We sell dairy equipment to smallholders who keep a few cows or goats and have no reliable power in the dairy. They ask for a hand-cranked bench centrifuge that splits fresh whole milk into cream and skim milk.

1. Volume and price: 1,500 a year, at a middle price. Buyers expect it to last and to be repairable.
2. Output: at least 50 L/h of strained milk at 30 to 40 °C. The flow must stay steady while the milk supply runs down.
3. Skimming: fat globules of 2 µm and larger go to the cream. The user can set the cream thicker or thinner.
4. Effort: one adult turns it at 65 to 70 turns a minute, with no more than 40 N of steady force at the hand. It must stand a 150 N jerk on the handle.
5. Safety: when the user stops turning, the handle must not be driven round.
6. Filling: at least 6 L at a time, without filling to the brim.
7. Jugs: cream and skim milk run into two separate jugs, 180 mm high, standing on the same bench.
8. Space: no more than 520 mm wide, 450 mm front to back including the handle, and 560 mm high.
9. Mass: no more than 18 kg, so that one person can carry it.
10. Mounting: held by M8 screws at the edge of a flat bench.
11. Hygiene: everything the milk touches comes apart with simple hand tools and is washed by hand after each use. No lubricant may reach the milk.

We have a general engineering works with sheet-metal work, welding, turning, milling, gear cutting, grinding, polishing and painting. Outside suppliers offer sand, die and investment castings, forgings, plastic and rubber mouldings, springs, heat treatment, plating and balancing. Standard bearings, seals and fasteners come from stockists.

## Design

**What the brief fixes**

1. **Speed and load.** The globule size sets the bowl's speed and area, and the hand sets the input at 65 to 70 turns a minute. A 150 N jerk on a 127 mm crank is 19 N m. I rate the drive at 25 N m.

2. **Height starts at the jugs.** The skim spout leaves its pan 241 mm above the bench and falls 36 mm, so its end is about 205 mm up, over a 180 mm jug. Bowl, pans, feed cup and tank stack upward from there.

**Catching 2 µm globules**

3. **Discs, not an empty bowl.** Eleven conical discs and the parts above and below them make 12 gaps, working from radius 21.5 to 37 mm at 45°. At 65 turns the bowl runs at 9,400 rpm (985 rad/s). Settling area = 2π × 12 × 985² × (0.037³ − 0.0215³) / (3 × 9.81) = 101 m². With 1.1 mPa s and a density difference of 110 kg/m³, that catches about 1.8 µm at 63 L/h. That is milk at about 40 °C; at 30 °C it is near 1.35 mPa s, and the size rises to 1.8 × √(1.35 / 1.1) = 2.0 µm. An empty bowl of 39 mm radius and 50 mm length gives about 37 m² and 2.9 µm, which misses the target.

4. **Holding the pressure.** At 10,000 rpm the milk presses on the hood with ½ × 1,030 × 1,047² × (0.039² − 0.014²) = 7.5 bar; I rate it at 9 bar. The 2 mm cylindrical wall then carries 0.9 × 39 / 2 = 18 MPa, plus about 14 MPa from its own spin. The milk lifts the hood with about 1.6 kN. An M16x1 nut at 20 N m clamps with roughly 20 / (0.2 × 0.016) = 6.2 kN. That puts 89 MPa on the centre tube's 70 mm² thread relief. The nut is tinned phosphor bronze, which doesn't gall on the stainless thread.

5. **No running seals on the bowl.** Skim milk leaves through two nozzles whose inner ends form a weir at radius 14 mm. Cream leaves higher up through a hollow screw, and turning the screw moves the cream's weir. Each stream flies into its own standing pan.

**From 65 turns to 9,400 rpm**

6. **Spur pair, then worm.** 112/12 × 62/4 = 144.7. One four-start worm stage would need about 580 teeth, a wheel 512 mm across at module 0.8. The spur pair keeps the wheels at 91 and 56 mm.

7. **A 25° worm.** The wheel drives the worm, so the lead must be steep. At 45° with the same module and starts, the worm's root would be only 2.5 mm thick; at 25° it is 5.6 mm. The price is more friction. A phosphor bronze wheel runs on a 420 stainless spindle and is the wearing piece.

8. **A spindle that can sway.** The spindle stands on a 5 mm ball. Its neck bearing sits in a rubber ring that bears on a narrow bead, so the rubber has room to yield and the bowl can turn about its own centre of mass. I estimate the critical speed at 3,400 to 4,000 rpm, passed on every run-up. The bowl sits on a 1:10 cone and is driven by a cross bar in the spindle's slot.

9. **A handle that lets go.** A sprung 5 mm pin in the crank's hub drops into ramped grooves. Forward, it drives a square end; when the hand stops, the ramp lifts it. At 25 N m it carries 25,000 / 11.2 = 2.2 kN, or 114 MPa in shear.

**A steady feed inside the bench space**

10. **Float and metering tube.** A float throttles the tap and holds the cup's level, so a 5.2 mm tube sets the flow. With a 58 mm head and a discharge coefficient of 0.77: 21.2 mm² × 1.07 m/s × 0.77 = 17.5 mL/s, or 63 L/h.

11. **A wide tank that overlaps the cup.** Standing clear beside the cup, the tank would make the machine about 546 mm wide. I set its axis 124 mm from the bowl's, for 464 mm. A 200 mm tank would need 191 mm of depth for 6 L and reach 556 mm with no freeboard. At 294 mm inside, the tank holds 6.9 L filled to 15 mm below the brim, and its top is at 508 mm. A 1 mm step spun into the wall, 15 mm below the brim, is the fill mark.

12. **A taper tap.** A quarter turn opens it. A spring draws the 1:6 plug into its seat with about 9 N. The tank's belly is too close over the plug to draw it in place, so the tap unscrews from its pipe for washing.

**Keeping oil, milk and hands apart**

13. **Frame.** A grey iron housing holds the gears in oil, and the bowl runs in a well in its neck. A cap covers the neck bearing, and a 10 mm hole drains spilt milk. The base is two feet joined by two rails, which saves iron and leaves the foot screw reachable from below. The grip starts 86 mm in front of the bench edge, so the hand clears it.

**How the pieces are made**

- Housing, base, bracket, cradle and its seat (grey iron) and crank (ductile iron): sand cast, machined and painted. They need draft, fillets and 2 mm of stock on machined faces.
- Tank, cup, cover, band and pans: spun from 0.8 mm stainless 304. They need one thickness and soft radii.
- Skirts and foot ring: cut, rolled and welded, with 0.2 to 0.25 mm a side where sheets slide together.
- Spouts: pressed as open channels, then welded.
- Bowl base, hood, distributor, top disc and tap: investment cast, with fits turned or ground true to the axis.
- Discs: blanked, pressed and pierced.
- Gears and shafts: turned and hobbed, with run-out for the hob.
- Float and grip: polypropylene and bakelite, with even walls.
- Bought: 6000 bearing, sintered bushes, shaft seal, sight glass, O-rings, the tap's wave spring, pins and screws.

**Order of assembly**

1. Fit the front bushes and neck ring. Pass the large gear and worm wheel in through the sump opening, slide their shafts in from the back, and add the rear bushes.
2. Drive the cross pins once both shaft ends are supported, then fit the seal over a sleeve.
3. Turn the spindle down through the mesh; add bearing, cap, sump plate and sight glass.
4. Screw the housing to the base. Add bracket, post, cradle, ratchet and crank.
5. Build the keyed bowl, balance it as a set to G6.3, and seat it.
6. Stack skim pan, cream pan with band, and cover with cup. Add the float, then the tank.

**Check against the brief**

- Volume: the processes suit 1,500 a year. Price: not costed. Life and repair: not shown; the bronze worm wheel's wear must be tested, and so must changing it, as its shaft's rear bush is bonded in.
- Output: 63 L/h by calculation; to be tested, as is steadiness while the tank empties.
- Skimming: at the slowest cranking about 1.8 µm with milk at 40 °C, but 2.0 µm at 30 °C, which leaves no margin; to be tested at 30 °C. If it falls short, the feed tube needs a smaller bore, for which the flow has 13 L/h to spare. Cream setting: provided; its range is to be tested.
- Steady force: to be tested. With an estimated 13 N mm of drag at the bowl, the grip needs 13 × 144.7 / 127 = 15 N before losses and about 21 N with a well-oiled worm. On poorly oiled flanks it could pass 60 N and miss the target. This is the main weakness of the 25° worm. A steeper lead would thin the worm's root, so the user must see in time that the oil is falling. A level plug shows it only when taken out; the housing has a sight glass instead, with a low mark 111 mm above the bench. The worm wheel reaches down to 104 mm, so it still dips 7 mm there. The force must stay under 40 N with the oil at that mark.
- Jerk: the rating equals 197 N at the grip. Tooth contact is an estimated 980 MPa there; to be tested.
- Handle released: the freewheel uncouples it, but the sprung pin still drags on the turning ramps. Whether the crank's own weight holds it against that drag has to be measured.
- Filling: met, 6.9 L at the fill mark, which weighs 70 N. Someone will still fill past the mark, and a brimful tank holds 7.9 L, which weighs 80 N, so the whole support is rated for 90 N of milk. With 30 N of its own weight, the bracket's upper M6 screw is pulled with (90 + 30) × 67 / 27 = 298 N, and the iron beside it carries about 3 MPa. The load test is still to be done.
- Jugs: met, 205 mm at the lower spout.
- Space: met, 464 × 395 × 508 mm, or 511 mm high with the tank at its highest setting.
- Mass: met, 16 kg.
- Mounting: met, four 9 mm holes.
- Washing: met, but it takes two nut spanners, a pin spanner and keys. About 86 mL stays in the tank below the outlet and must be tipped out.
- Oil kept from milk: to be tested.

design.py (build123d, millimetres) builds the pieces and their assembly, and ends with product, the parts list, where each made piece names the folder of its shop programs. Its other words: bodies: what moves as one, the first standing still; joins: how the copies of a body hold; joints: a tree, each at 0 in the pose drawn; holds_by: the pair that keeps a setting, or hand, or load; stops: copies that meet at the end of a range; couples: gears, screws, belts and cables; followers: pushed along until they touch; springs: their two ends; order: each copy with the way it comes from, and how far; show: about six seconds of the product at work; stands: false if it is held, hung or bolted down; mounted: what a wall, door or bench holds; comes_out: pulls right out; edge: stands at a table's edge; carries: the load of its use; yearly: how many are made in a year; spec: the ratings, loads, sizes and flows of such a product. Part 1 of 2:

FILE: design.py
"""Hand-cranked cream separator, 60 L/h: crank, spur pair and worm turn a disc bowl 145 times as fast."""
import math
from functools import cache

from build123d import *


DRAFT = 1
PLAY = 0.04  # running and bonded fits, off the shaft
FREE_PLAY = 0.08  # the crank's hub on its shaft
TIGHT = 0.03  # press fits; the grip axle's seat is also knurled, and drawn plain
LAP = 0.2  # a side, between sheet pieces that are slid together and welded
STOCK = 2  # on cast faces that are machined
TAP_DRILL = {4: 3.3, 5: 4.2, 6: 5, 8: 6.8, 10: 8.5}
UP, DOWN, FRONT, BACK, LEFT, RIGHT = (0, 0, 1), (0, 0, -1), (0, -1, 0), (0, 1, 0), (-1, 0, 0), (1, 0, 0)

# Base
PAD_T, FOOT_TOP, BASE_TOP, RAIL_LOW = 2, 15, 70, 40
FOOT_IN, FOOT_OUT, FOOT_Y, RAIL_IN, RAIL_OUT = 96, 131, 68, 29, 44
BENCH_HOLES = [(x, y) for x in (-120, 120) for y in (-54, 54)]  # for M8 bench screws
BASE_SCREWS = [(x, y) for x in (-93, 93) for y in (-26, 26)]
PAD = (30, 26, 6)  # length, width, corner
PAD_HOLE = 5  # from the pad's middle

# Housing
BODY_X, BODY_TOP, SHOULDER, WALL = 78, 195, 38, 6
FACE_Y, FLANGE_X, FLANGE_Y, FLANGE_TOP, LEG_X = 51, 103, 37, 82, 65
NECK_R, NECK_IN, NECK_TOP = 50, 45, 241
SOCKET_D, SOCKET_L, SPILL_D = 93, 19, 10  # the skim pan's socket, and the drain of the bowl's well
BOSS_D, BOSS_Y = 37, -69
FILLER, FILLER_Y, RIDGE_Y = (23, 155), -53, -54.5
LEVEL, LEVEL_Y, LEVEL_LOW = (-41, 113), -51, 111  # the worm wheel reaches down to 104, so it still dips at the low mark
GLASS = (16, 5)  # the sight glass's diameter and thickness
DRAIN, DRAIN_Y = (4, 103), -50
SUMP_Z, SUMP, OPENING = 94, (120, 82, 10), (100, 54, 8)
OPENING_FLARE = 11.5  # over the sump's face; from here the opening widens, to clear the wheels' teeth
SUMP_SCREWS = [(x, y) for x in (-50, -8, 50) for y in (-34, 34)]
SUMP_DOWELS = [(-29, -34), (32, 34)]
PLATE_T, GASKET_T, GASKET_GAP = 8, 1.5, 1.2  # the gasket is squeezed by a fifth
PLATE_Z = SUMP_Z - GASKET_GAP - PLATE_T
DOWEL_FIT, DOWEL_SLOT = 4.03, 5.5  # one hole and one slot in the plate
NECK_FLOOR, SEAT_Z, SEAT_D, CAP_Z, CAP_R = 198, 194, 34, 204, 23
BACK_Y, BUSH_D, SEAL = 52, 18, (14, 22, 4)
PAD_X, PAD_SCREWS = 57, (210, 228)

# Gears: 112/12 x 62/4 = 144.7, so 69 turns of the crank a minute give the bowl 10,000
MODULE, GEAR_N, PINION_N, SHIFT, BACKLASH = 0.8, 112, 12, 0.4, 0.08
WHEEL_N, STARTS, LEAD_ANGLE = 62, 4, 25  # steep enough for the wheel, a plain helical gear, to drive the worm
WHEEL_R = MODULE * WHEEL_N / 2 / math.cos(math.radians(LEAD_ANGLE))
WORM_R = MODULE * STARTS / 2 / math.sin(math.radians(LEAD_ANGLE))
LEAD = 2 * math.pi * WORM_R * math.tan(math.radians(LEAD_ANGLE))
WORM_FLANK, WORM_TIP = 22, 0.8  # half angle and floor of the worm's groove
CENTRES = MODULE * (GEAR_N + PINION_N) / 2
CRANK_X, CRANK_Z, WHEEL_X = -17.5, 142, WHEEL_R + WORM_R
MESH = math.degrees(math.acos((WHEEL_X - CRANK_X) / CENTRES))
WHEEL_Z = CRANK_Z - CENTRES * math.sin(math.radians(MESH))
PINION_TURN = 180 / PINION_N + MESH * (1 + GEAR_N / PINION_N)
SHAFTS = [(CRANK_X, CRANK_Z), (WHEEL_X, WHEEL_Z)]
GEAR_Y, GEAR_W, WHEEL_W, WHEEL_HUB, WHEEL_PIN = 7, 13, 8, 26, 13
GEAR_HUB_R, GEAR_L, GEAR_PIN, CROSS_PIN_L = 12, 22, 17, 24  # from the gear's back; its hub lies between the neck's bore and the sump's opening
PIN_LEAN = 15  # the gear's pin is driven down through the neck, against an anvil that stands in the sump's opening
GEAR_BACK = GEAR_Y + GEAR_W
FRONT_BUSH, INNER_BUSH = (14, 18, 22), (8, 12, 12)  # ISO 2795
FRONT_BUSH_Y, INNER_BUSH_Y, REAR_BUSH_Y, REAR_END_Y = -41, -26.2, 36, 50

# Crank and freewheel
THROW, HUB_D, HUB_Y, HUB_L, EYE_D, EYE_Y, EYE_L = 127, 38, -70, 30, 25, 76, 17
COLLAR_L, GRIP_L = 12, 81
RATCHET_D, RATCHET_T, RATCHET_Y, RATCHET_PIN = 31, 9, -69.2, 3.5
PAWL_R, PAWL_D, RAMP_W, RAMP_DEEP, RAMPS = 11.2, 5, 6, 2, 3
RAMP_ENDS = [(PAWL_R + 0.2, -88), (PAWL_R + 0.2, -58)]  # a straight groove that the pin's arc stays within
RECESS, POCKET, HUB_SEAT, PAWL_L = 8.3, 24.5, 25, 12  # depths in the hub
SPRING_L = POCKET + RATCHET_Y - HUB_Y - RATCHET_T + RAMP_DEEP - PAWL_L

# Spindle and bowl
FOOT_Z, BALL_Z, BEARING_Z, BOWL_Z = 74.5, 97, 195, 207
SPINDLE_Z, SPINDLE_TOP, WORM_L, SLOT_W = BALL_Z + 2.5, 236.5, 20, 3.2
CONE_L, CONE_TAPER = 20, 1 / 10  # the bowl's weight centres it on this cone
HOOD_Z, WEB_Z, REGISTER_Z, BOWL_FLOOR, BAR_Z, PORT_Z, LEDGE_Z, HOOD_TOP, TUBE_TOP = 4, 10.5, 16.5, 18, 27, 38.5, 80, 84, 91.5
BOWL_R, HOOD_IN, REGISTER_R, HOOD_NECK, HOOD_BORE, TOP_R, STEM_R, HOLLOW_R = 42.5, 39, 25.5, 20, 16, 37.5, 13.5, 11.5
TUBE_R, TUBE_FLAT, TUBE_BORE, FLAT_PLAY = 9, 8, 11, 0.1  # the flat keys distributor and hood to the base
DISCS, DISC_T, DISC_PITCH, DISC_R, LEDGE_R, DISC_HOLE, RISER_R = 11, 0.4, 1.3, 37, 18.5, 15.5, 21.5
DISC_RISE = DISC_T * math.sqrt(2)
DISC_GAP = DISC_PITCH - DISC_RISE
STACK_Z = 9.5  # the base's cone at the discs' rim
TOP_Z = STACK_Z + DISC_GAP + DISCS * DISC_PITCH
SKIM_OUT, SKIM_IN, NOZZLES = 60.5, 14, (120, 240)  # the nozzles' inner ends are the skim milk's weir
CREAM_OUT, SLOT_R, CREAM_RISER = 76, 10.7, 13
CREAM_IN = 13.2  # the screw's inner end is the cream's weir: about 12 for the richest cream, 13.5 for the thinnest; its riser reaches 15

# Tinware
SHEET, NEST = 0.8, 0.25  # NEST: a side, between pieces that are stacked
BAND_R, BAND_LOW, BAND_TOP = 56.5, 243, 290
LIP_R, SKIM_LIP, CREAM_LIP, SKIRT_LOW = 23.5, 262, 277, 276
CUP_R, CUP_FLOOR, CUP_TOP = 47, 305, 350.5
SPOUT_W, SPOUT_H, SPOUT_BEND, SPOUT_CREST = 27, 19, 300, 48
SKIM_AT, SKIM_SILL, SKIM_SWEEP = 141, NECK_TOP, 28.5
CREAM_AT, CREAM_SILL, CREAM_SWEEP = 184, 258, 26
SKIM_ROOT, SKIM_H = 51.6, 14  # the skim spout begins inside its pan, and passes under the cream pan
FLOAT_LEGS, FLOAT_H = 3, 27  # up to the floor of its dish
DISH_RIM = 8.5  # it bears under the tap's pipe, so that the float can't tip away from the tap's mouth

# Tank, tap and their support
TANK_X, TANK_R, TANK_TOP, RING_R, RING_Z, RING_H, RING_T, TANK_FLOOR = 124, 147, 508, 78, 352, 28, 1, 365
FILL_Z = TANK_TOP - 15  # the fill mark, a step in the tank's wall
TAP_X, TAP_Z, TAP_LOW, TAP_HIGH, TAP_NUT = -10, 373, -9, 15, 6.5
TAP_REACH, TAP_BOSS, TAP_BORE = TANK_X - RING_R - TAP_X, 24, 6.5
POST_Z, POST_TOP, NUT_Z, SEAT_BOTTOM, CRADLE_Z = 285, 339, 310, 320, 343
BRACKET_SEAT = 68
LUG_OUT, LUG_W, LUG_H, LUG_SCREW, SEAT_RING = 87, 15, 22, 14.5, 2 * RING_R + 1
SEAT_OFF = 0.8  # toward the screw, which presses the ring against the other two lugs


def outline(points, close=True):
    """A line through (a, b) corners; a third number is the corner's radius or, if negative, its chamfer."""
    spots, edges, ends = [Vector(*p[:2]) for p in points], [], []
    for i, (p, spot) in enumerate(zip(points, spots)):
        if len(p) < 3 or not close and i in (0, len(spots) - 1):
            ends.append((spot, spot, []))
            continue
        back, on = (spots[i - 1] - spot).normalized(), (spots[(i + 1) % len(spots)] - spot).normalized()
        leg = p[2] / math.tan(math.radians(back.get_angle(on) / 2)) if p[2] > 0 else -p[2]
        a, b = spot + back * leg, spot + on * leg
        ends.append((a, b, [Edge.make_tangent_arc(a, -back, b) if p[2] > 0 else Edge.make_line(a, b)]))
    for (_, start, _), (end, _, corner) in zip(ends, ends[1:] + ends[:close]):
        if (end - start).length > 1e-5:
            edges.append(Edge.make_line(start, end))
        elif corner and edges and edges[-1].geom_type == GeomType.CIRCLE and (edges[-1].arc_center - corner[0].arc_center).length < 1e-5:
            corner = [Edge.make_three_point_arc(edges.pop() @ 0, start, corner[0] @ 1)]
        edges += corner
    return Wire(edges)


def shifted(path, t):
    """The path moved t to its right, with concentric corners."""
    spots = [Vector(*p[:2]) for p in path]
    ways = [(b - a).normalized() for a, b in zip(spots, spots[1:])]
    moved = []
    for p, spot, a, b in zip(path, spots, ways[:1] + ways, ways + ways[-1:]):
        q = spot + (a + b).cross(Vector(0, 0, 1)) * (t / (1 + a.dot(b)))
        moved.append((q.X, q.Y, *(r + t * math.copysign(1, a.cross(b).Z) for r in p[2:])))
    return moved


def wall(path, t=SHEET):
    """The section of a sheet that lies on the right of the path."""
    return path + shifted(path, t)[::-1]


def section(points, plane=Plane.XZ):
    return plane * Face(outline(points))


def mirrored(points):
    return points + [(-p[0], *p[1:]) for p in reversed(points)]


def turned(profile):
    with BuildPart() as part:
        revolve(section(profile), Axis.Z)
    return part.part


def sleeve(inside, outside, length):
    return turned([(inside / 2, 0), (outside / 2, 0), (outside / 2, length), (inside / 2, length)])


def bore(d, at, along, depth, point=False):
    """Cuts a hole from a spot along a direction, flat or with a drill's point."""
    tip = [(0, depth + point * d / 2 / math.tan(math.radians(70)))]
    add(Plane(at, z_dir=along) * turned([(0, 0), (d / 2, 0), (d / 2, depth)] + tip), mode=Mode.SUBTRACT)


def tapped(size, at, along, depth, drilled):
    bore(size, at, along, depth)
    bore(TAP_DRILL[size], at, along, drilled, True)


def polar(r, angle):
    return r * math.cos(math.radians(angle)), r * math.sin(math.radians(angle))


CAP_SCREWS = [polar(CAP_R, a) for a in (60, 180, 300)]


def boss(d, spot, root, end):
    """A drafted round boss along y."""
    length = abs(end - root)
    return Plane((spot[0], root, spot[1]), z_dir=(0, end - root, 0)) * turned([(0, 0), (d / 2 + length * 0.03, 0), (d / 2, length), (0, length)])


# Frame

@cache
def base_casting():
    top = BASE_TOP + STOCK
    with BuildPart() as leg:
        extrude(section([(FOOT_IN, PAD_T), (108.5, PAD_T), (FLANGE_X, top), (FLANGE_X - 16, top)]), FOOT_Y + 5, both=True)
        extrude(section(mirrored([(FOOT_Y - 1, PAD_T), (FOOT_Y - 3, 36, 30), (RAIL_OUT - 3, top)]), Plane.YZ), FOOT_OUT, both=True, mode=Mode.INTERSECT)
        fillet([e for e in leg.edges() if PAD_T + 1 < e.center().Z < top - 1], 4)
    with BuildPart() as foot:
        with BuildSketch(Plane.XY.offset(PAD_T)), Locations(((FOOT_IN - 1 + FOOT_OUT) / 2, 0)):
            RectangleRounded(FOOT_OUT - FOOT_IN + 1, 2 * FOOT_Y, 6)
        extrude(amount=FOOT_TOP - PAD_T, taper=2)
        fillet(foot.edges().group_by(Axis.Z)[-1], 2.5)
    with BuildPart() as end:
        add([leg.part, foot.part])
        fillet([e for e in end.edges() if abs(e.center().Z - FOOT_TOP) < 0.01 and 107 < e.center().X < 109 and e.length > 100], 3)
        extrude(section([(LEG_X - 1, top), (LEG_X - 1.5, 58, 3), (84, 54, 10), (94, 32), (FOOT_IN, top)]), RAIL_IN + 5, both=True)
    with BuildPart() as base:
        add([end.part, end.part.rotate(Axis.Z, 180)])
        for side in (1, -1):
            rail = [(RAIL_IN - 1, RAIL_LOW, 3), (RAIL_OUT + 0.5, RAIL_LOW, 3), (RAIL_OUT - 0.5, top, 5), (RAIL_IN, top, 3)]
            extrude(section([(side * y, z, r) for y, z, r in rail], Plane.YZ), FOOT_IN + 1, both=True)
    return base.part


def make_base():
    with BuildPart() as base:
        add(base_casting())
        split(bisect_by=Plane.XY.offset(BASE_TOP), keep=Keep.BOTTOM)
        for x, y in BENCH_HOLES:
            bore(9, (x, y, 0), UP, 20)
        for x, y in BASE_SCREWS:
            tapped(8, (x, y, BASE_TOP), DOWN, 16, 20)
    return base.part


def make_foot_pad():
    with BuildPart() as pad:
        with BuildSketch():
            RectangleRounded(*PAD)
            with Locations((PAD_HOLE, 0)):
                Circle(4.5, mode=Mode.SUBTRACT)
        extrude(amount=PAD_T)
    return pad.part


def crown(inset):
    """The housing in plan; its faces are crowned so that the neck stands flush with them."""
    x, y = FLANGE_X + 5, FLANGE_Y - 1.5 - inset
    with BuildPart() as plan:
        with BuildSketch():
            with BuildLine():
                ThreePointArc((-x, -y), (0, inset - FACE_Y), (x, -y))
                ThreePointArc((x, y), (0, FACE_Y - inset), (-x, y))
                Line((x, -y), (x, y))
                Line((-x, y), (-x, -y))
            make_face()
        extrude(amount=NECK_TOP)
    return plan.part


@cache
def housing_outside():
    low, under = BASE_TOP - STOCK, SUMP_Z - STOCK
    right = [(LEG_X, under, 6), (LEG_X, low), (FLANGE_X, low), (FLANGE_X, FLANGE_TOP + 1), (BODY_X + 0.5, FLANGE_TOP + 1, 4), (BODY_X + 0.5, BODY_TOP, SHOULDER)]
    lobe = [(LEVEL[0] - 13, under, 8), (LEVEL[0] + 2, under - 8, 16), (LEVEL[0] + 17, under, 8)]
    with BuildPart() as ridge:  # from the crank's boss to the filler
        with BuildSketch(Plane.XZ.offset(FACE_Y - 4)):
            SlotCenterPoint((Vector(SHAFTS[0]) + Vector(FILLER)) / 2, FILLER, 38)
        extrude(amount=-RIDGE_Y - FACE_Y + 4, taper=40)
        fillet(ridge.edges().group_by(Axis.Y)[0], 4)
    with BuildPart() as body:
        extrude(section(mirrored(right) + lobe), FACE_Y + 2, both=True, taper=DRAFT)
        add(crown(0), mode=Mode.INTERSECT)
        fillet([e for e in body.edges() if abs(e.center().Y) > 30 and abs(e.center().X) > FLANGE_X - 2], 6)
        fillet([e for e in body.edges() if abs(e.center().Y) > 30 and e.center().Z > under + 5], 4.5)  # runs on through the coves and round the flanges
        for z, flare in ((-9, 15), (-4.5, 8), (0, 3.4), (4.5, 0.8), (9, 0)):
            with BuildSketch(Plane.XY.offset(BODY_TOP + z)):
                Ellipse(NECK_R + flare, NECK_R) if flare else Circle(NECK_R)
        loft()
        extrude(body.faces().sort_by(Axis.Z)[-1], NECK_TOP + STOCK - BODY_TOP - 9)
        x, z = SHAFTS[0]
        add(Plane((x, -FACE_Y + 5, z), z_dir=FRONT) * turned([(0, 0), (BOSS_D / 2 + 9, 0), (BOSS_D / 2 + 1, 4.5, 5), (BOSS_D / 2, -BOSS_Y - FACE_Y + 5 + STOCK), (0, -BOSS_Y - FACE_Y + 5 + STOCK)]))
        add(ridge.part)
        add(boss(24, LEVEL, -FACE_Y + 7, LEVEL_Y - STOCK))
        add([boss(28, spot, FACE_Y - 7, BACK_Y + STOCK) for spot in SHAFTS])
        extrude(section([(NECK_IN - 2, 200), (PAD_X + STOCK, 200, 2), (PAD_X + STOCK, 238, 2), (NECK_IN - 2, 238)]), 12, both=True, taper=2)
    return body.part


@cache
def housing_inside():
    """The gear room with its sump opening, and the bowl's well in the neck."""
    with BuildPart() as room:
        extrude(section(mirrored([(BODY_X - WALL, SUMP_Z + 15, 4), (BODY_X - WALL, BODY_TOP - 5.5, SHOULDER - WALL)])), FACE_Y, both=True, taper=DRAFT)
        add(crown(WALL + 1), mode=Mode.INTERSECT)
        fillet([e for e in room.edges() if abs(e.center().Y) > 30], 3)
        with BuildSketch(Plane.XY.offset(SUMP_Z - 10)):
            RectangleRounded(*OPENING)
        extrude(amount=30)
        with BuildSketch(Plane.XY.offset(SUMP_Z + OPENING_FLARE)):
            RectangleRounded(*OPENING)
        extrude(amount=5, taper=-45)
        add(boss(22, SHAFTS[1], -FACE_Y, INNER_BUSH_Y - 1.3), mode=Mode.SUBTRACT)
        add(boss(28, SHAFTS[1], FACE_Y, REAR_BUSH_Y + 3), mode=Mode.SUBTRACT)
        add(boss(28, SHAFTS[0], FACE_Y, REAR_BUSH_Y + 3), mode=Mode.SUBTRACT)
        add(turned([(0, BODY_TOP - 10), (14, BODY_TOP - 10), (14, CAP_Z + STOCK), (29, CAP_Z + STOCK, 1.5), (30, NECK_FLOOR, 3), (NECK_IN, NECK_FLOOR, 4), (NECK_IN, NECK_TOP + 5), (0, NECK_TOP + 5)]))
    return room.part


def make_housing():
    with BuildPart() as housing:
        add(housing_outside())
        add(housing_inside(), mode=Mode.SUBTRACT)
        split(bisect_by=Plane.XY.offset(BASE_TOP))
        with BuildSketch(Plane.XY.offset(SUMP_Z)):
            RectangleRounded(SUMP[0] + 2, SUMP[1] + 2, SUMP[2] + 1)
        extrude(amount=-20, mode=Mode.SUBTRACT)
        for x, y in SUMP_SCREWS:
            tapped(5, (x, y, SUMP_Z), UP, 10.5, 12)
        for x, y in SUMP_DOWELS:
            bore(4.02, (x, y, SUMP_Z), UP, 8, True)
        for x, y in BASE_SCREWS:
            bore(9, (x, y, FLANGE_TOP), DOWN, 15)
            bore(14, (x, y, FLANGE_TOP), UP, 5)
        bore(2 * NECK_R + 10, (0, 0, NECK_TOP), UP, 5)
        bore(SOCKET_D, (0, 0, NECK_TOP), DOWN, SOCKET_L)
        bore(62, (0, 0, CAP_Z), UP, 5)
        bore(SEAT_D, (0, 0, SEAT_Z), UP, 15)
        for x, y in CAP_SCREWS:
            tapped(4, (x, y, CAP_Z), DOWN, 9, 10.5)
        bore(SPILL_D, (0, NECK_R + 2, NECK_FLOOR + SPILL_D / 2 + 0.5), FRONT, 14)  # spilt milk drains here
        for z in PAD_SCREWS:
            bore(6, (PAD_X, 0, z), LEFT, 14)
        with Locations((PAD_X, 0, 220)):
            Box(5, 30, 41, align=(Align.MIN, Align.CENTER, Align.CENTER), mode=Mode.SUBTRACT)
        for x, z in SHAFTS:
            bore(34, (x, BACK_Y, z), BACK, 5)
            bore(BUSH_D, (x, BACK_Y, z), FRONT, 20)
        bore(INNER_BUSH[1], (WHEEL_X, 0, WHEEL_Z), FRONT, -INNER_BUSH_Y + INNER_BUSH[2] + 1.5, True)
        bore(BUSH_D, (CRANK_X, 0, CRANK_Z), FRONT, 80)
        bore(45, (CRANK_X, BOSS_Y, CRANK_Z), FRONT, 5)
        bore(SEAL[1], (CRANK_X, BOSS_Y, CRANK_Z), BACK, SEAL[2] + 0.5)
        for (x, z), y, face, d in ((FILLER, FILLER_Y, 20, 14), (LEVEL, LEVEL_Y, 25, 10), (DRAIN, DRAIN_Y, 13, 6)):
            bore(face, (x, y, z), FRONT, 5)
            bore(d, (x, y, z), BACK, 12)
        bore(5, (DRAIN[0], DRAIN_Y, DRAIN[1]), BACK, 25)
        bore(GLASS[0], (LEVEL[0], LEVEL_Y, LEVEL[1]), BACK, GLASS[1])
        with Locations((LEVEL[0], LEVEL_Y, LEVEL_LOW)):
            Box(22, 1, 1, mode=Mode.SUBTRACT)  # the low mark, a line on either side of the glass
    return housing.part


def dowel_slot(width):
    (x0, y0), (x1, y1) = SUMP_DOWELS
    return Pos(x1, y1) * SlotOverall(width + DOWEL_SLOT - DOWEL_FIT, width, math.degrees(math.atan2(y1 - y0, x1 - x0)), mode=Mode.PRIVATE)


def make_sump_plate():
    with BuildPart() as plate:
        with BuildSketch():
            RectangleRounded(*SUMP)
            Circle(4, mode=Mode.SUBTRACT)  # M8x1
            with Locations(*SUMP_SCREWS):
                Circle(2.75, mode=Mode.SUBTRACT)
            with Locations(SUMP_DOWELS[0]):
                Circle(DOWEL_FIT / 2, mode=Mode.SUBTRACT)
            add(dowel_slot(DOWEL_FIT), mode=Mode.SUBTRACT)
        extrude(amount=PLATE_T)
    return plate.part


def make_sump_gasket():
    with BuildPart() as gasket:
        with BuildSketch():
            RectangleRounded(*SUMP)
            RectangleRounded(*OPENING, mode=Mode.SUBTRACT)
            with Locations(*SUMP_SCREWS, *SUMP_DOWELS):
                Circle(2.75, mode=Mode.SUBTRACT)
        extrude(amount=GASKET_T)
    return gasket.part


FILLER_BUSH = [(5, -8), (7 - PLAY / 2, -8, -0.5), (7 - PLAY / 2, 0), (9.5, 0), (9.5, 6, -0.8), (5, 6, -0.5)]
FILLER_PLUG = [(0, -12), (5, -12, -0.7), (5, -2), (4.2, -2), (4.2, 0), (7.4, 0), (7.4, 7, -0.8), (0, 7)]  # M10x1
FILLER_KEY = 4


def make_filler_bush():
    return turned(FILLER_BUSH)


def make_filler_plug():
    top = FILLER_PLUG[-1][1]
    with BuildPart() as plug:
        add(turned(FILLER_PLUG))
        Hole(1)  # breather
        bore(FILLER_KEY, (0, 0, top), DOWN, 5, True)
        with BuildSketch(Plane.XY.offset(top)):
            RegularPolygon(FILLER_KEY / 2, 6, major_radius=False)
        extrude(amount=-3.5, mode=Mode.SUBTRACT)
    return plug.part

# Drive

def teeth(count, tip, shift=0, helix=0):
    """The section of an involute gear, with a tooth on +x."""
    m, angle = MODULE / math.cos(math.radians(helix)), math.atan(math.tan(math.radians(20)) / math.cos(math.radians(helix)))
    pitch = m * count / 2
    base, root = pitch * math.cos(angle), pitch - MODULE * (1.25 - shift)
    involute = lambda a: math.tan(a) - a
    half = lambda r: math.degrees((m * math.pi / 2 + 2 * shift * MODULE * math.tan(angle) - BACKLASH) / 2 / pitch + involute(angle) - involute(math.acos(min(base / r, 1))))
    low, step, edges = max(base, root), 360 / count, []
    for k in range(count):
        rise, fall = ([polar(r, k * step + side * half(r)) for r in (low, (low + tip) / 2, tip)] for side in (-1, 1))
        gap = [polar(root, k * step + half(low)), polar(root, (k + 1) * step - half(low))]
        edges += [Edge.make_three_point_arc(*rise), Edge.make_line(rise[2], fall[2]), Edge.make_three_point_arc(*fall[::-1]), Edge.make_line(*gap)]
        if low > root:
            edges += [Edge.make_line(fall[0], gap[0]), Edge.make_line(gap[1], polar(low, (k + 1) * step - half(low)))]
    return Face(Wire(edges))

GEAR_TIP, WHEEL_TIP = MODULE * (GEAR_N / 2 + 1 - SHIFT), WHEEL_R + MODULE
PINION_TIP = MODULE * (PINION_N / 2 + 0.85 + SHIFT)  # shortened, to leave the hard teeth a land of 0.38
GEAR = [(8, 0, -0.5), (GEAR_TIP, 0), (GEAR_TIP, GEAR_W), (GEAR_HUB_R, GEAR_W, 1), (GEAR_HUB_R, GEAR_L, -0.5), (8, GEAR_L, -0.5)]
GEAR_HOLE, GEAR_HOLES = 22, [polar(28, 54 + 72 * k) for k in range(5)]  # for lightness
WHEEL = [(4, -WHEEL_W / 2, -0.5), (WHEEL_TIP, -WHEEL_W / 2), (WHEEL_TIP, WHEEL_W / 2), (8, WHEEL_W / 2, 1), (8, WHEEL_HUB, -0.5), (4, WHEEL_HUB, -0.5)]
JOURNAL, CRANK_JOURNAL, HUB_JOURNAL, GEAR_SEAT = 4 - PLAY / 2, 7 - PLAY / 2, 7 - FREE_PLAY / 2, 7.99  # radii
SHAFT_END, HUB_STEP, SEAT_Y = HUB_Y - HUB_SEAT - 0.2, RATCHET_Y - RATCHET_T + 1, GEAR_BACK - GEAR_L - 3
CRANK_SHAFT = [(0, SHAFT_END), (HUB_JOURNAL, SHAFT_END, -0.7), (HUB_JOURNAL, HUB_STEP), (CRANK_JOURNAL, HUB_STEP + 1), (CRANK_JOURNAL, FRONT_BUSH_Y + 0.2), (7.8, FRONT_BUSH_Y + 0.2, -0.3),
               (7.8, SEAT_Y - 1), (GEAR_SEAT, SEAT_Y), (GEAR_SEAT, REAR_BUSH_Y - 0.3, -0.5), (JOURNAL, REAR_BUSH_Y - 0.3), (JOURNAL, REAR_END_Y - 1, -0.5), (0, REAR_END_Y - 1)]
PINION_Y = (GEAR_Y - 1, GEAR_Y + GEAR_W + 1)
PINION_SHAFT = [(0, -38), (JOURNAL, -38, -0.5), (JOURNAL, PINION_Y[0]), (PINION_TIP, PINION_Y[0]), (PINION_TIP, PINION_Y[1]), (JOURNAL, PINION_Y[1]), (JOURNAL, REAR_END_Y - 0.3, -0.5), (0, REAR_END_Y - 0.3)]
REAR_BUSH = [(0, REAR_END_Y), (4, REAR_END_Y), (4, REAR_BUSH_Y, -0.5), ((BUSH_D - PLAY) / 2, REAR_BUSH_Y, -0.7), ((BUSH_D - PLAY) / 2, BACK_Y), (10.8, BACK_Y), (10.8, BACK_Y + 3, -0.5), (0, BACK_Y + 3)]


def make_large_gear():
    with BuildPart() as gear:
        extrude(teeth(GEAR_N, GEAR_TIP, -SHIFT), GEAR_W)
        add(turned([(8, 0, -0.5), (20, 0), (20, GEAR_W), *GEAR[3:]]))
        add(turned([(0, 0), (8.5, 0), (8, 0.5), (8, GEAR_W), (0, GEAR_W)]), mode=Mode.SUBTRACT)
        bore(4, (*polar(20, 90 - PIN_LEAN), GEAR_PIN), polar(-1, 90 - PIN_LEAN), 40)
        for x, y in GEAR_HOLES:
            bore(GEAR_HOLE, (x, y, 0), UP, GEAR_W)
    return gear.part


def make_crank_shaft():
    with BuildPart() as shaft:
        add(turned(CRANK_SHAFT))
        tapped(8, (0, 0, SHAFT_END), UP, 12.5, 15)
        bore(4, (*polar(10, PIN_LEAN - 90), GEAR_BACK - GEAR_PIN), polar(-1, PIN_LEAN - 90), 20)
        bore(4, (-10, 0, RATCHET_Y - RATCHET_PIN), RIGHT, 20)
    return shaft.part


def make_pinion_shaft():
    with BuildPart() as shaft:
        add(turned(PINION_SHAFT[:2] + PINION_SHAFT[-2:]))
        extrude(Pos(0, 0, PINION_Y[0]) * Rot(0, 0, PINION_TURN) * teeth(PINION_N, PINION_TIP, SHIFT), PINION_Y[1] - PINION_Y[0], dir=UP)
        bore(3, (0, -10, -WHEEL_PIN), BACK, 20)
    return shaft.part


def make_worm_wheel():
    twist = math.degrees(WHEEL_W * math.tan(math.radians(LEAD_ANGLE)) / WHEEL_R)
    with BuildPart() as wheel:
        face = Pos(0, 0, -WHEEL_W / 2) * Rot(0, 0, 180 / WHEEL_N - twist / 2) * teeth(WHEEL_N, WHEEL_TIP, helix=LEAD_ANGLE)
        add(Solid.extrude_linear_with_rotation(face, (0, 0, 0), (0, 0, WHEEL_W), twist))
        add(turned([(4, 0), (12, 0), (12, WHEEL_W / 2), *WHEEL[3:]]))
        add(turned([(0, -WHEEL_W / 2), (4.5, -WHEEL_W / 2), (4, 0.5 - WHEEL_W / 2), (4, WHEEL_W), (0, WHEEL_W)]), mode=Mode.SUBTRACT)
        bore(3, (0, -10, WHEEL_PIN), BACK, 20)
    return wheel.part


def make_rear_bush():
    return turned(REAR_BUSH)


def cone(z):
    """The radius of the spindle's cone at this height."""
    return 5 - PLAY / 2 - (z - SPINDLE_TOP + CONE_L) * CONE_TAPER / 2


WORM_TOP, WORM_ROOT = WORM_R + MODULE, WORM_R - 1.25 * MODULE
WORM_Z = (WHEEL_Z - WORM_L / 2, WHEEL_Z + WORM_L / 2)
SPINDLE = [(0, SPINDLE_Z), (2.5 - PLAY / 2, SPINDLE_Z, -0.4), (2.5 - PLAY / 2, 111), (2.7, 111.5), (2.7, WORM_Z[0]), (WORM_TOP, WORM_Z[0]), (WORM_TOP, WORM_Z[1]), (2.7, WORM_Z[1]), (2.7, WORM_Z[1] + 12),
           (5, WORM_Z[1] + 12), (5, BEARING_Z - 6), (6.5, BEARING_Z - 4), (6.5, BEARING_Z), (5.005, BEARING_Z), (5.005, BEARING_Z + 9), (5 - PLAY / 2, BEARING_Z + 9.5),
           (5 - PLAY / 2, SPINDLE_TOP - CONE_L), (cone(SPINDLE_TOP), SPINDLE_TOP, -0.5), (0, SPINDLE_TOP)]
SLOT_Z = BOWL_Z + BAR_Z - 2.5  # the cross bar stays clear of the slot's floor
PLATE_TOP = PLATE_Z + PLATE_T
FOOT_SCREW = [(0, FOOT_Z), (4, FOOT_Z, -0.6), (4, PLATE_TOP), (3.3, PLATE_TOP), (3.3, PLATE_TOP + 1.5), (5.5, PLATE_TOP + 1.5), (5.5, 108, -0.7), (2.5, 108, -0.3), (2.5, BALL_Z - 1.5),
              (0, BALL_Z - 2.5 / math.sin(math.radians(59)))]  # M8x1
NECK_CAP = [(5.5, 0), (28, 0), (28, 3, -0.5), (9, 3, 1), (9, 8, -0.5), (5.5, 8)]
NECK_RING, NECK_BEAD = (25.4, 30.4, CAP_Z - SEAT_Z), (SEAT_D + 0.1, 3, 4)  # bore, outside, length; the bead's diameter, crest and root


def make_spindle():
    flank = (WORM_TOP - WORM_ROOT) * math.tan(math.radians(WORM_FLANK))
    crest, turn = LEAD / STARTS - WORM_TIP - 2 * flank, 360 / LEAD
    edges = []
    for k in range(STARTS):
        a = [k * 360 / STARTS + turn * (z - crest / 2 - WORM_L / 2) for z in (0, crest, crest + flank, crest + flank + WORM_TIP, LEAD / STARTS)]
        r = [WORM_TOP, WORM_TOP, WORM_ROOT, WORM_ROOT, WORM_TOP]
        for i in range(4):
            edges.append(Edge.make_spline([polar(r[i] + (r[i + 1] - r[i]) * f / 4, a[i] + (a[i + 1] - a[i]) * f / 4) for f in range(5)]))
    with BuildPart() as spindle:
        add(turned(SPINDLE[:5] + SPINDLE[7:]))
        for k in range(4):
            piece = Solid.extrude_linear_with_rotation(Face(Wire(edges)), (0, 0, 0), (0, 0, WORM_L / 4), turn * WORM_L / 4)
            add(Pos(0, 0, WORM_Z[0] + k * WORM_L / 4) * Rot(0, 0, turn * k * WORM_L / 4) * piece, clean=False)
        with Locations((0, 0, SLOT_Z)):
            Box(12, SLOT_W, 10, align=(Align.CENTER, Align.CENTER, Align.MIN), mode=Mode.SUBTRACT)
    return spindle.part


def make_foot_screw():
    with BuildPart() as screw:
        add(turned(FOOT_SCREW))
        with Locations((0, 0, FOOT_Z)):
            Box(14, 1.5, 5, mode=Mode.SUBTRACT)
    return screw.part


def make_neck_ring():
    """The neck bearing's spring and damper, 60 Shore A: only its bead bears in the seat, so the rubber has room to yield."""
    (inside, outside, length), (d, crest, root) = NECK_RING, NECK_BEAD
    low = [(inside / 2, 0), (outside / 2, 0), (outside / 2, (length - root) / 2, 0.5), (d / 2, (length - crest) / 2)]
    return turned(low + [(r, length - z, *corner) for r, z, *corner in reversed(low)])


def make_neck_cap():
    with BuildPart() as cap:
        add(turned(NECK_CAP))
        with Locations(*CAP_SCREWS):
            Hole(2.25)
    return cap.part


# Crank

ARM = [(10, 16, 28.5, 13), (21, 18, 29, 12), (25, 20, 31, 12), (78, 59, 71, 12), (82, 61.5, 72, 11.5), (88, 62, 72.5, 8), (THROW - 6, 62, 74, 8)]  # down from the shaft, back, front, half width
RATCHET = [(7.05, 0, -0.5), (RATCHET_D / 2 - 0.25, 0, -0.5), (RATCHET_D / 2 - 0.25, RATCHET_T, -0.4), (7.05, RATCHET_T, -0.3)]
GRIP_AXLE = [(0, -EYE_L + 1), (5 + TIGHT / 2, -EYE_L + 1, -0.6), (5 + TIGHT / 2, COLLAR_L), (5.9, COLLAR_L), (5.9, COLLAR_L + GRIP_L - 3.4), (9, COLLAR_L + GRIP_L - 3.4), (9, COLLAR_L + GRIP_L + 0.6, 1), (0, COLLAR_L + GRIP_L + 0.6)]
GRIP_COLLAR = [(5.2, 0), (7.5, 0, -0.3), (7.5, COLLAR_L, -0.3), (5.2, COLLAR_L, -0.2)]
GRIP = [(6.05, 0), (12, 0, 2), (13.8, GRIP_L, 3), (9.8, GRIP_L), (9.5, GRIP_L - 4), (6.05, GRIP_L - 4)]


def make_ratchet_washer():
    """Three grooves, each with a round end that the pin drives and a ramp that lifts it."""
    deep, high = Vector(*polar(*RAMP_ENDS[0]), RATCHET_T - RAMP_DEEP), Vector(*polar(*RAMP_ENDS[1]), RATCHET_T)
    chord = Vector(high.X - deep.X, high.Y - deep.Y)
    with BuildPart() as ramp:
        with BuildSketch(Plane(deep, x_dir=Vector(UP).cross(chord), z_dir=chord)):
            Ellipse(RAMP_W / 2 - 0.01, RAMP_W / 2 * RAMP_DEEP / chord.length)
            Rectangle(RAMP_W - 0.02, 5, align=(Align.CENTER, Align.MIN))
        extrude(amount=(high - deep).length * 1.5, dir=high - deep)
        split(bisect_by=Plane(deep))
        with Locations(deep):
            Cylinder(RAMP_W / 2, 6, align=(Align.CENTER, Align.CENTER, Align.MIN))
    with BuildPart() as washer:
        add(turned(RATCHET))
        with PolarLocations(0, RAMPS):
            add(ramp.part, mode=Mode.SUBTRACT)
        bore(4, (-20, 0, RATCHET_PIN), RIGHT, 40)
    return washer.part


@cache
def crank_casting():
    """Along z the shaft, from the hub's inner face outward; the arm hangs toward -y."""
    with BuildPart() as arm:
        for down, back, front, half in ARM:
            with BuildSketch(Plane.XZ.offset(down)):
                add(Face(outline([(0, back - 0.3), (half, back, 2.5), (half, front, 2.5), (0, front + 0.3), (-half, front, 2.5), (-half, back, 2.5)])))
        loft(ruled=True)
    with BuildPart() as crank:
        add(turned([(0, -STOCK - 0.9), (HUB_D / 2 - 1, -STOCK + 0.4), (HUB_D / 2, 2), (HUB_D / 2, HUB_L - 1, 3), (0, HUB_L + 0.4)]))
        add(Pos(0, -THROW) * turned([(0, EYE_Y - EYE_L - 0.4), (EYE_D / 2, EYE_Y - EYE_L, 3), (EYE_D / 2, EYE_Y + STOCK, 3), (0, EYE_Y + STOCK + 0.4)]))
        add(arm.part)
    return crank.part


def make_crank():
    with BuildPart() as crank:
        add(crank_casting())
        split(bisect_by=Plane.XY)
        bore(RATCHET_D, (0, 0, 0), UP, RECESS)
        bore(14, (0, 0, 0), UP, HUB_L)
        bore(17, (0, 0, HUB_SEAT), UP, 10)
        bore(PAWL_D + 0.1, (0, -PAWL_R, 0), UP, POCKET)
        bore(EYE_D + 2, (0, -THROW, EYE_Y), UP, 5)
        bore(10, (0, -THROW, EYE_Y), DOWN, EYE_L + 1)
    return crank.part


def make_ratchet_spring():
    return sleeve(3.8, 4.6, SPRING_L)


def make_grip_axle():
    return turned(GRIP_AXLE)


def make_grip_collar():
    return turned(GRIP_COLLAR)


def make_grip():
    return turned(GRIP)


# Bowl; every cone stands at 45 degrees

def slope(r, z):
    """The spot at radius r on a cone that stands z high at the discs' rim."""
    return r, z + DISC_R - r


CONE_SEAT = [(0, BAR_Z + 4), (3.5, BAR_Z + 4), (3.5, BAR_Z + 3.5), (cone(BOWL_Z + BAR_Z + 3.5), BAR_Z + 3.5), (cone(BOWL_Z + WEB_Z), WEB_Z, -0.4)]
BOWL_RECESS = [(28.5, WEB_Z, 2), (32, WEB_Z - 3.5, 2), (32, 0, -0.5)]  # over the neck cap
BOWL_RIM = [(BOWL_R, 0, -0.5), (BOWL_R, HOOD_Z)]
BOWL_CONE = [(HOOD_IN - PLAY, HOOD_Z), (HOOD_IN - PLAY, STACK_Z - 0.5, -0.6), slope(TOP_R, STACK_Z), (DISC_R + STACK_Z - REGISTER_Z, REGISTER_Z), (REGISTER_R - PLAY / 2, REGISTER_Z), (REGISTER_R - PLAY / 2, BOWL_FLOOR, -0.3)]
BOWL_TUBE = [(TUBE_R, BOWL_FLOOR, 2), (TUBE_R, HOOD_TOP - 0.7, -0.4), (7.25, HOOD_TOP - 0.7), (7.25, HOOD_TOP + 1.3), (8, HOOD_TOP + 1.3), (8, TUBE_TOP, -0.7), (TUBE_BORE / 2, TUBE_TOP)]  # M16x1
SPANNER_HOLES = [(0, 36), (0, -36)]  # a pin spanner holds the base while the nut is turned
RING_GAP = 1.55  # the nut draws the hood's rim down on the base; that squeezes the ring, and the discs only lie snug
TOP_FACE, RIB_FACE, HOOD_FACE = TOP_Z + 2.1, TOP_Z + 4.2, TOP_Z + 7.3  # the cones over the stack, at the discs' rim
HOOD_OUTSIDE = [(BOWL_R, HOOD_Z, -0.2), (BOWL_R, 11), (HOOD_IN + 2, 12.5), (*slope(HOOD_IN + 2, HOOD_FACE), 4), (*slope(HOOD_NECK, HOOD_FACE), 4), (HOOD_NECK, HOOD_TOP, -0.8), (0, HOOD_TOP)]
HOOD_INSIDE = [(0, LEDGE_Z), (HOOD_BORE, LEDGE_Z), (*slope(HOOD_BORE, RIB_FACE), 1.5), (*slope(HOOD_IN, RIB_FACE), 2), (HOOD_IN, HOOD_Z + RING_GAP, -0.3), (HOOD_IN + 2.6, HOOD_Z + RING_GAP), (HOOD_IN + 2.6, HOOD_Z)]
TOP_NECK, TOP_END, TOP_BORE = HOOD_BORE - PLAY, LEDGE_Z - 0.1, TUBE_R + 0.125
TOP_DISC = [(TOP_BORE, slope(DISC_HOLE, TOP_Z)[1]), slope(DISC_HOLE, TOP_Z), slope(DISC_R, TOP_Z), (TOP_R, TOP_Z), slope(TOP_R, TOP_FACE), slope(TOP_NECK + 0.4, TOP_FACE),
            slope(TOP_NECK + 0.4, RIB_FACE - 0.1), slope(TOP_NECK, RIB_FACE - 0.1), (TOP_NECK, TOP_END, -0.3), (TOP_BORE, TOP_END)]
RIB_W, LONG_RIBS, SHORT_RIBS = 2, (0, 180), (60, 120, 240, 300)  # they bear on the hood, and keep the skim milk at the bowl's speed on its way in
STEM_Z, STEM_TOP, RIB_Z = slope(LEDGE_R, STACK_Z)[1], PORT_Z + 6, BOWL_FLOOR + 0.3
DISTRIBUTOR = [(REGISTER_R, REGISTER_Z, -0.4), (29, REGISTER_Z), slope(29, STACK_Z), (LEDGE_R, STEM_Z), (STEM_R, STEM_Z), (STEM_R, STEM_TOP, -1), (0, STEM_TOP)]
HOLLOW = [(0, PORT_Z + 3), (HOLLOW_R, PORT_Z + 3, 0.8), (HOLLOW_R, STEM_Z - 2), (REGISTER_R + RIB_Z - STEM_Z + 2, STEM_Z - 2), (REGISTER_R, RIB_Z)]
DISC = [(0, DISC_R - LEDGE_R), (LEDGE_R, DISC_R - LEDGE_R, 1.5), (DISC_R, 0)]  # its underside
WINGS, PORTS = (0, 120, 240), (60, 180, 300)
RISERS = [polar(RISER_R, a) for a in PORTS]
WING_R, NOTCH = 17.25, (17.3, 2.5)  # the wings' turned tips centre the discs; reach and width of the notch
DIMPLE_AT, DIMPLE_R, DIMPLE_OFF = 32, 3, 5  # up and down dimples stand side by side, in three columns
NUT_H, NUT_DEEP, NUT_RELIEF, NUT_MOUTH = 10, 8.5, 2, 9.5  # the nut's lip overhangs the tube's bore, so that the spinning milk leaves only by the ports
NUT_BORE = [(NUT_MOUTH / 2, NUT_DEEP), (8.2, NUT_DEEP), (8.2, NUT_DEEP - NUT_RELIEF), (8, NUT_DEEP - NUT_RELIEF), (8, 0, -0.5)]  # M16x1
BOWL_NUT = [*NUT_BORE, (11, 0), (12.8, 1), (12.8, NUT_H - 1), (11, NUT_H), (NUT_MOUTH / 2, NUT_H)]
CREAM_L = 7
CREAM_SCREW = [(0, 0), (3, 0, -0.4), (3, CREAM_L, -0.4), (0, CREAM_L)]  # M6x0.75
SKIM_NOZZLE = [(2, 0), (3.02, 0, -0.3), (3.02, HOOD_NECK - SKIM_IN), (2, HOOD_NECK - SKIM_IN)]


def keyed(gap):
    """The section of the centre tube with its flat, so much larger all round."""
    with BuildSketch() as hole:
        Circle(TUBE_R + gap)
        split(bisect_by=Plane.YZ.offset(TUBE_FLAT + gap), keep=Keep.BOTTOM)
    return hole.face()


def ribs(profile, angles):
    """Radial ribs, whose edges are turned to the profile."""
    ring = turned(profile)
    return [rib for a in angles for rib in (ring & Rot(0, 0, a) * Pos(0, -RIB_W / 2) * Solid.make_box(BOWL_R, RIB_W, HOOD_TOP)).solids()]


def make_bowl_base():
    with BuildPart() as base:
        add(turned([*CONE_SEAT, *BOWL_RECESS, *BOWL_RIM, *BOWL_CONE, *BOWL_TUBE, (TUBE_BORE / 2, PORT_Z - 3), (0, PORT_Z - 5)]))
        with Locations((TUBE_FLAT, 0, PORT_Z + 2)):
            Box(2, 2 * TUBE_R, HOOD_TOP - PORT_Z - 2, align=(Align.MIN, Align.CENTER, Align.MIN), mode=Mode.SUBTRACT)
        bore(3.05, (-10, 0, BAR_Z), RIGHT, 20)
        for a in PORTS:
            bore(5, (0, 0, PORT_Z), polar(1, a), 10)
        for x, y in SPANNER_HOLES:
            bore(4, (x, y, 0), UP, 3.5, True)
    return base.part


def distributor(profile, reach):
    """Three wings outside key the discs; three ribs inside bring the milk up to speed."""
    with BuildPart() as part:
        add(turned(profile))
        add(ribs([(STEM_R - 1, STEM_Z - 1), (reach, STEM_Z - 1), (reach, STEM_TOP - 1.2, WING_R - reach - 0.5), (STEM_R - 1, STEM_TOP - 1.2)], WINGS))
        add(ribs([(HOLLOW_R, RIB_Z), (REGISTER_R + 1, RIB_Z), (LEDGE_R - 1, STEM_Z - 1), (HOLLOW_R, STEM_Z - 1)], WINGS))
        for x, y in RISERS:
            bore(5, (x, y, 0), UP, 30)
    return part.part


def make_distributor():
    with BuildPart() as part:
        add(distributor(DISTRIBUTOR + HOLLOW, WING_R))
        extrude(keyed(FLAT_PLAY), HOOD_TOP, dir=UP, mode=Mode.SUBTRACT)
    return part.part


def dimples(side, rise):
    """Balls that press three dimples up (side 1) or down (-1); their caps stand so far off the underside of the cone."""
    off = (rise - side * DIMPLE_R) / math.sqrt(2)
    return [Rot(0, 0, a + DIMPLE_OFF * side) * Pos(DIMPLE_AT + off, 0, DISC_R - DIMPLE_AT + off) * Rot(0, 135, 0) * Solid.make_sphere(1).scale(DIMPLE_R) for a in WINGS]


def disc_tools(dimpled):
    """What lies under a disc, and that with the disc on it."""
    gap = DISC_GAP / math.sqrt(2)
    path = [*DISC[:2], (DISC_R + 5, -5)]
    under, over = (turned([(0, -10), (line[-1][0], -10), *line[::-1]]) for line in (path, shifted(path, -DISC_T)))
    if dimpled:
        under = under + dimples(1, gap) - dimples(-1, -gap)
        over = over + dimples(1, gap + DISC_T) - dimples(-1, DISC_T - gap)
    return under, over


def disc_hole():
    with BuildSketch() as hole:
        Circle(DISC_HOLE)
        with PolarLocations(NOTCH[0] - 2, 3):
            RectangleRounded(4, NOTCH[1], 0.4)
    return hole.face()


def disc(dimpled):
    under, over = disc_tools(dimpled)
    with BuildPart() as part:
        add(over - under)
        Cylinder(DISC_R, 50, mode=Mode.INTERSECT)
        extrude(disc_hole(), 25, mode=Mode.SUBTRACT)
        for x, y in RISERS:
            bore(5, (x - x / RISER_R, y - y / RISER_R, DISC_R - RISER_R - 1), (x, y, RISER_R), 3)
    return part.part


def make_dimpled_disc():
    return disc(True)


def make_plain_disc():
    return disc(False)

def top_disc(profile, crest):
    with BuildPart() as part:
        add(turned(profile))
        for inner, angles in ((DISC_HOLE, LONG_RIBS), (RISER_R, SHORT_RIBS)):
            add(ribs([slope(inner, TOP_FACE - 1), slope(TOP_R, TOP_FACE - 1), slope(TOP_R, crest), slope(inner, crest)], angles))
        with BuildSketch(Plane.XY.offset(slope(DISC_HOLE, TOP_FACE)[1] + 0.2)), Locations(*[polar(SKIM_IN + 1, a) for a in NOZZLES]):
            Circle(3.5)  # skim milk rises here; the hood closes only with its nozzles in these two flutes
        extrude(amount=40, mode=Mode.SUBTRACT)
        with BuildSketch(Plane.XY.offset(CREAM_OUT - 5)), Locations((SLOT_R + 5, 0)):
            RectangleRounded(10, 8, 1.5)  # the cream screw's chamber
        extrude(amount=20, mode=Mode.SUBTRACT)
    return part.part


def make_top_disc():
    with BuildPart() as part:
        add(top_disc(TOP_DISC, RIB_FACE))
        bore(4, (CREAM_RISER, 0, 0), UP, CREAM_OUT - 4.5, True)  # cream rises here
    return part.part


def make_hood():
    with BuildPart() as hood:
        add(turned(HOOD_OUTSIDE + HOOD_INSIDE))
        extrude(keyed(FLAT_PLAY), HOOD_TOP, dir=UP, mode=Mode.SUBTRACT)
        for a in NOZZLES:
            bore(6, (0, 0, SKIM_OUT), polar(1, a), 25)
        bore(6, (0, 0, CREAM_OUT), RIGHT, 25)
    return hood.part


def make_skim_nozzle():
    return turned(SKIM_NOZZLE)


def make_cream_screw():
    with BuildPart() as screw:
        add(turned(CREAM_SCREW))
        with BuildSketch():
            RegularPolygon(1.5, 6, major_radius=False)
        extrude(amount=CREAM_L, mode=Mode.SUBTRACT)
    return screw.part

def nut(profile, flats):
    with BuildPart() as part:
        with BuildSketch():
            RegularPolygon(flats / 2, 6, major_radius=False)
        extrude(amount=profile[-1][1])
        add(turned(profile), mode=Mode.INTERSECT)
    return part.part


def make_bowl_nut():
    return nut(BOWL_NUT, 22)


# Tinware: each path is the upper or inner face of the sheet

def bead(r, z, size):
    """A rim that turns outward at height z and is rolled to r."""
    return [(r, z, size), (r, z - 2 * size, size), (r - 2 * size, z - 2 * size, size), (r - 2 * size, z - size)]


BAND_IN = BAND_R - SHEET
PAN_IN = BAND_IN - NEST - SHEET
BAND = [(BAND_IN, BAND_LOW), (BAND_IN, BAND_TOP, 2.4), (58.8, BAND_TOP)]
# openings: direction, half width, and the height and corner of the lower and the upper edge
CREAM_WINDOW = (CREAM_AT, [(SPOUT_W / 2 + 0.1, CREAM_SILL - 0.1, 4), (SPOUT_W / 2 + 0.1, CREAM_SILL + SPOUT_H + 1.6, 1.5)])
SKIM_WINDOW = (SKIM_AT, [(SPOUT_W / 2 + 0.1, SKIM_SILL - 0.1, 4), (SPOUT_W / 2 + 0.1, SKIM_SILL + SKIM_H + 0.4, 1.5)])
BAND_SLOT = (SKIM_AT, [(SPOUT_W / 2 + 0.5, BAND_LOW - 4, 4), (SPOUT_W / 2 + 0.5, SKIM_SILL + SKIM_H + 1, 1.5)])  # the band drops over the skim spout
# the skim pan's rim turns the swirl back and carries the cream pan, whose groove is a drip edge inside that rim
SKIM_PAN = [(LIP_R, SKIM_LIP), (LIP_R + 2.5, SKIM_LIP, 2.6), (41.5, SKIM_SILL + SHEET, 3), (PAN_IN, SKIM_SILL + SHEET, 1.6), (PAN_IN, CREAM_SILL - SHEET, 1.6), (51.5, CREAM_SILL - SHEET)]
CREAM_PAN = [(LIP_R, CREAM_LIP), (LIP_R + 2.5, CREAM_LIP, 2.6), (46, CREAM_SILL - 1.7, 2.4), (48.5, CREAM_SILL + SHEET, 2.4), (BAND_IN - LAP, CREAM_SILL + SHEET)]
COVER = [(CUP_R + LAP, CUP_FLOOR + 3.5), (CUP_R + 1.5, CUP_FLOOR + 3.5, 1.6), (BAND_R, BAND_TOP + SHEET, 2), (61.25, BAND_TOP + SHEET, 2.4), (61.25, BAND_TOP - 3)]
PAN_SKIRT = (SOCKET_D / 2 - NEST, SOCKET_L - 1)  # radius and height; so deep in the neck that the pan binds before it can tip
COVER_SKIRT = (BAND_IN - NEST, BAND_TOP + 1.2 - SKIRT_LOW)  # the cream strikes it, and drips off far under the cover's joint
CUP = [(3.6, CUP_FLOOR + SHEET), (CUP_R - SHEET, CUP_FLOOR + SHEET, 2.2), (CUP_R - SHEET, CUP_TOP, 2.4), *bead(51.5, CUP_TOP, 2)]
SUMP_R = RING_R - RING_T - LAP - SHEET
TANK = [(0, TANK_FLOOR), (SUMP_R, TANK_FLOOR, 2), (SUMP_R, RING_Z + RING_H + 2.5, 3), (TANK_R - 1.5, 400, 60), (TANK_R - 1, FILL_Z - 1, 2), (TANK_R, FILL_Z + 1, 2), (TANK_R, TANK_TOP, 3), *bead(155, TANK_TOP, 2.4)]
FEED_TUBE = [(2.6, -20), (3.2, -20), (3.2, -1.5), (5.8, -1.5), (5.8, 0), (3.55, 0), (3.55, SHEET), (2.6, SHEET)]  # its bore meters 60 L/h
DISH = FLOAT_H - FLOAT_LEGS  # its floor throttles the tap's mouth, and its rim catches the spray
FLOAT = [(0, 0), (42, 0, 4), (42.5, 8), (42, 16, 4), (32.5, 16, 2), (31.5, DISH + DISH_RIM, 2.5), (23.7, DISH + DISH_RIM, 2.5), (23.2, DISH, 1), (0, DISH)]
FLOAT_LEG = [(0, -FLOAT_LEGS), (2.8, -FLOAT_LEGS, 1.8), (5, 4), (0, 4)]
FLOAT_GUIDE = [(0, 1), (3.8, 1, 2), (4, 8), (3.8, 15, 2), (0, 15)]


def window(at, side):
    """Cuts an opening outward through a pan's wall."""
    add(Rot(0, 0, at) * Solid.extrude(section(mirrored(side), Plane.YZ.offset(SKIM_ROOT - 0.1)), (8, 0, 0)), mode=Mode.SUBTRACT)


def make_band():
    with BuildPart() as band:
        add(turned(wall(BAND)))
        window(*CREAM_WINDOW)
        window(*BAND_SLOT)
    return band.part


def make_skim_pan():
    with BuildPart() as pan:
        add(turned(wall(SKIM_PAN)))
        window(*SKIM_WINDOW)
    return pan.part


def make_cream_pan():
    return turned(wall(CREAM_PAN))


def skirt(r, height):
    return sleeve(2 * (r - SHEET), 2 * r, height)


def make_pan_skirt():
    return skirt(*PAN_SKIRT)


def make_cover_skirt():
    return skirt(*COVER_SKIRT)


def make_cover():
    return turned(wall(COVER))


def make_feed_cup():
    return turned(wall(CUP))


def make_feed_tube():
    return turned(FEED_TUBE)


def float_body(inset):
    with BuildPart() as body:
        add(turned(shifted(FLOAT, -inset)))
        with PolarLocations(30, 3, 30):
            add(turned(shifted(FLOAT_LEG, -inset)))
        with PolarLocations(CUP_R - SHEET - 4.65, 6):
            add(turned(shifted(FLOAT_GUIDE, -inset)))
    return body.part


def make_float():
    return float_body(0) - float_body(1.5)


def trough(sweep, inset, height):
    """The room over a spout's floor, which falls away from its crest on a long arc."""
    run = SPOUT_BEND * math.tan(math.radians(sweep + 2) / 2)
    knee, (dx, dz) = SPOUT_CREST + run, polar(run + 10, -sweep - 2)
    floor = shifted([(SPOUT_CREST - 8, 0), (knee, 0, SPOUT_BEND), (knee + dx, dz)], -inset)
    with BuildPart() as room:
        extrude(section([*floor, (floor[-1][0], height), (floor[0][0], height)]), SPOUT_W / 2 - inset, both=True)
        fillet([e for e in room.edges() if abs(e.center().Y) > 1 and not any(abs(v.Z - height) < 0.01 for v in e.vertices())], 4 - inset)
    return room.part
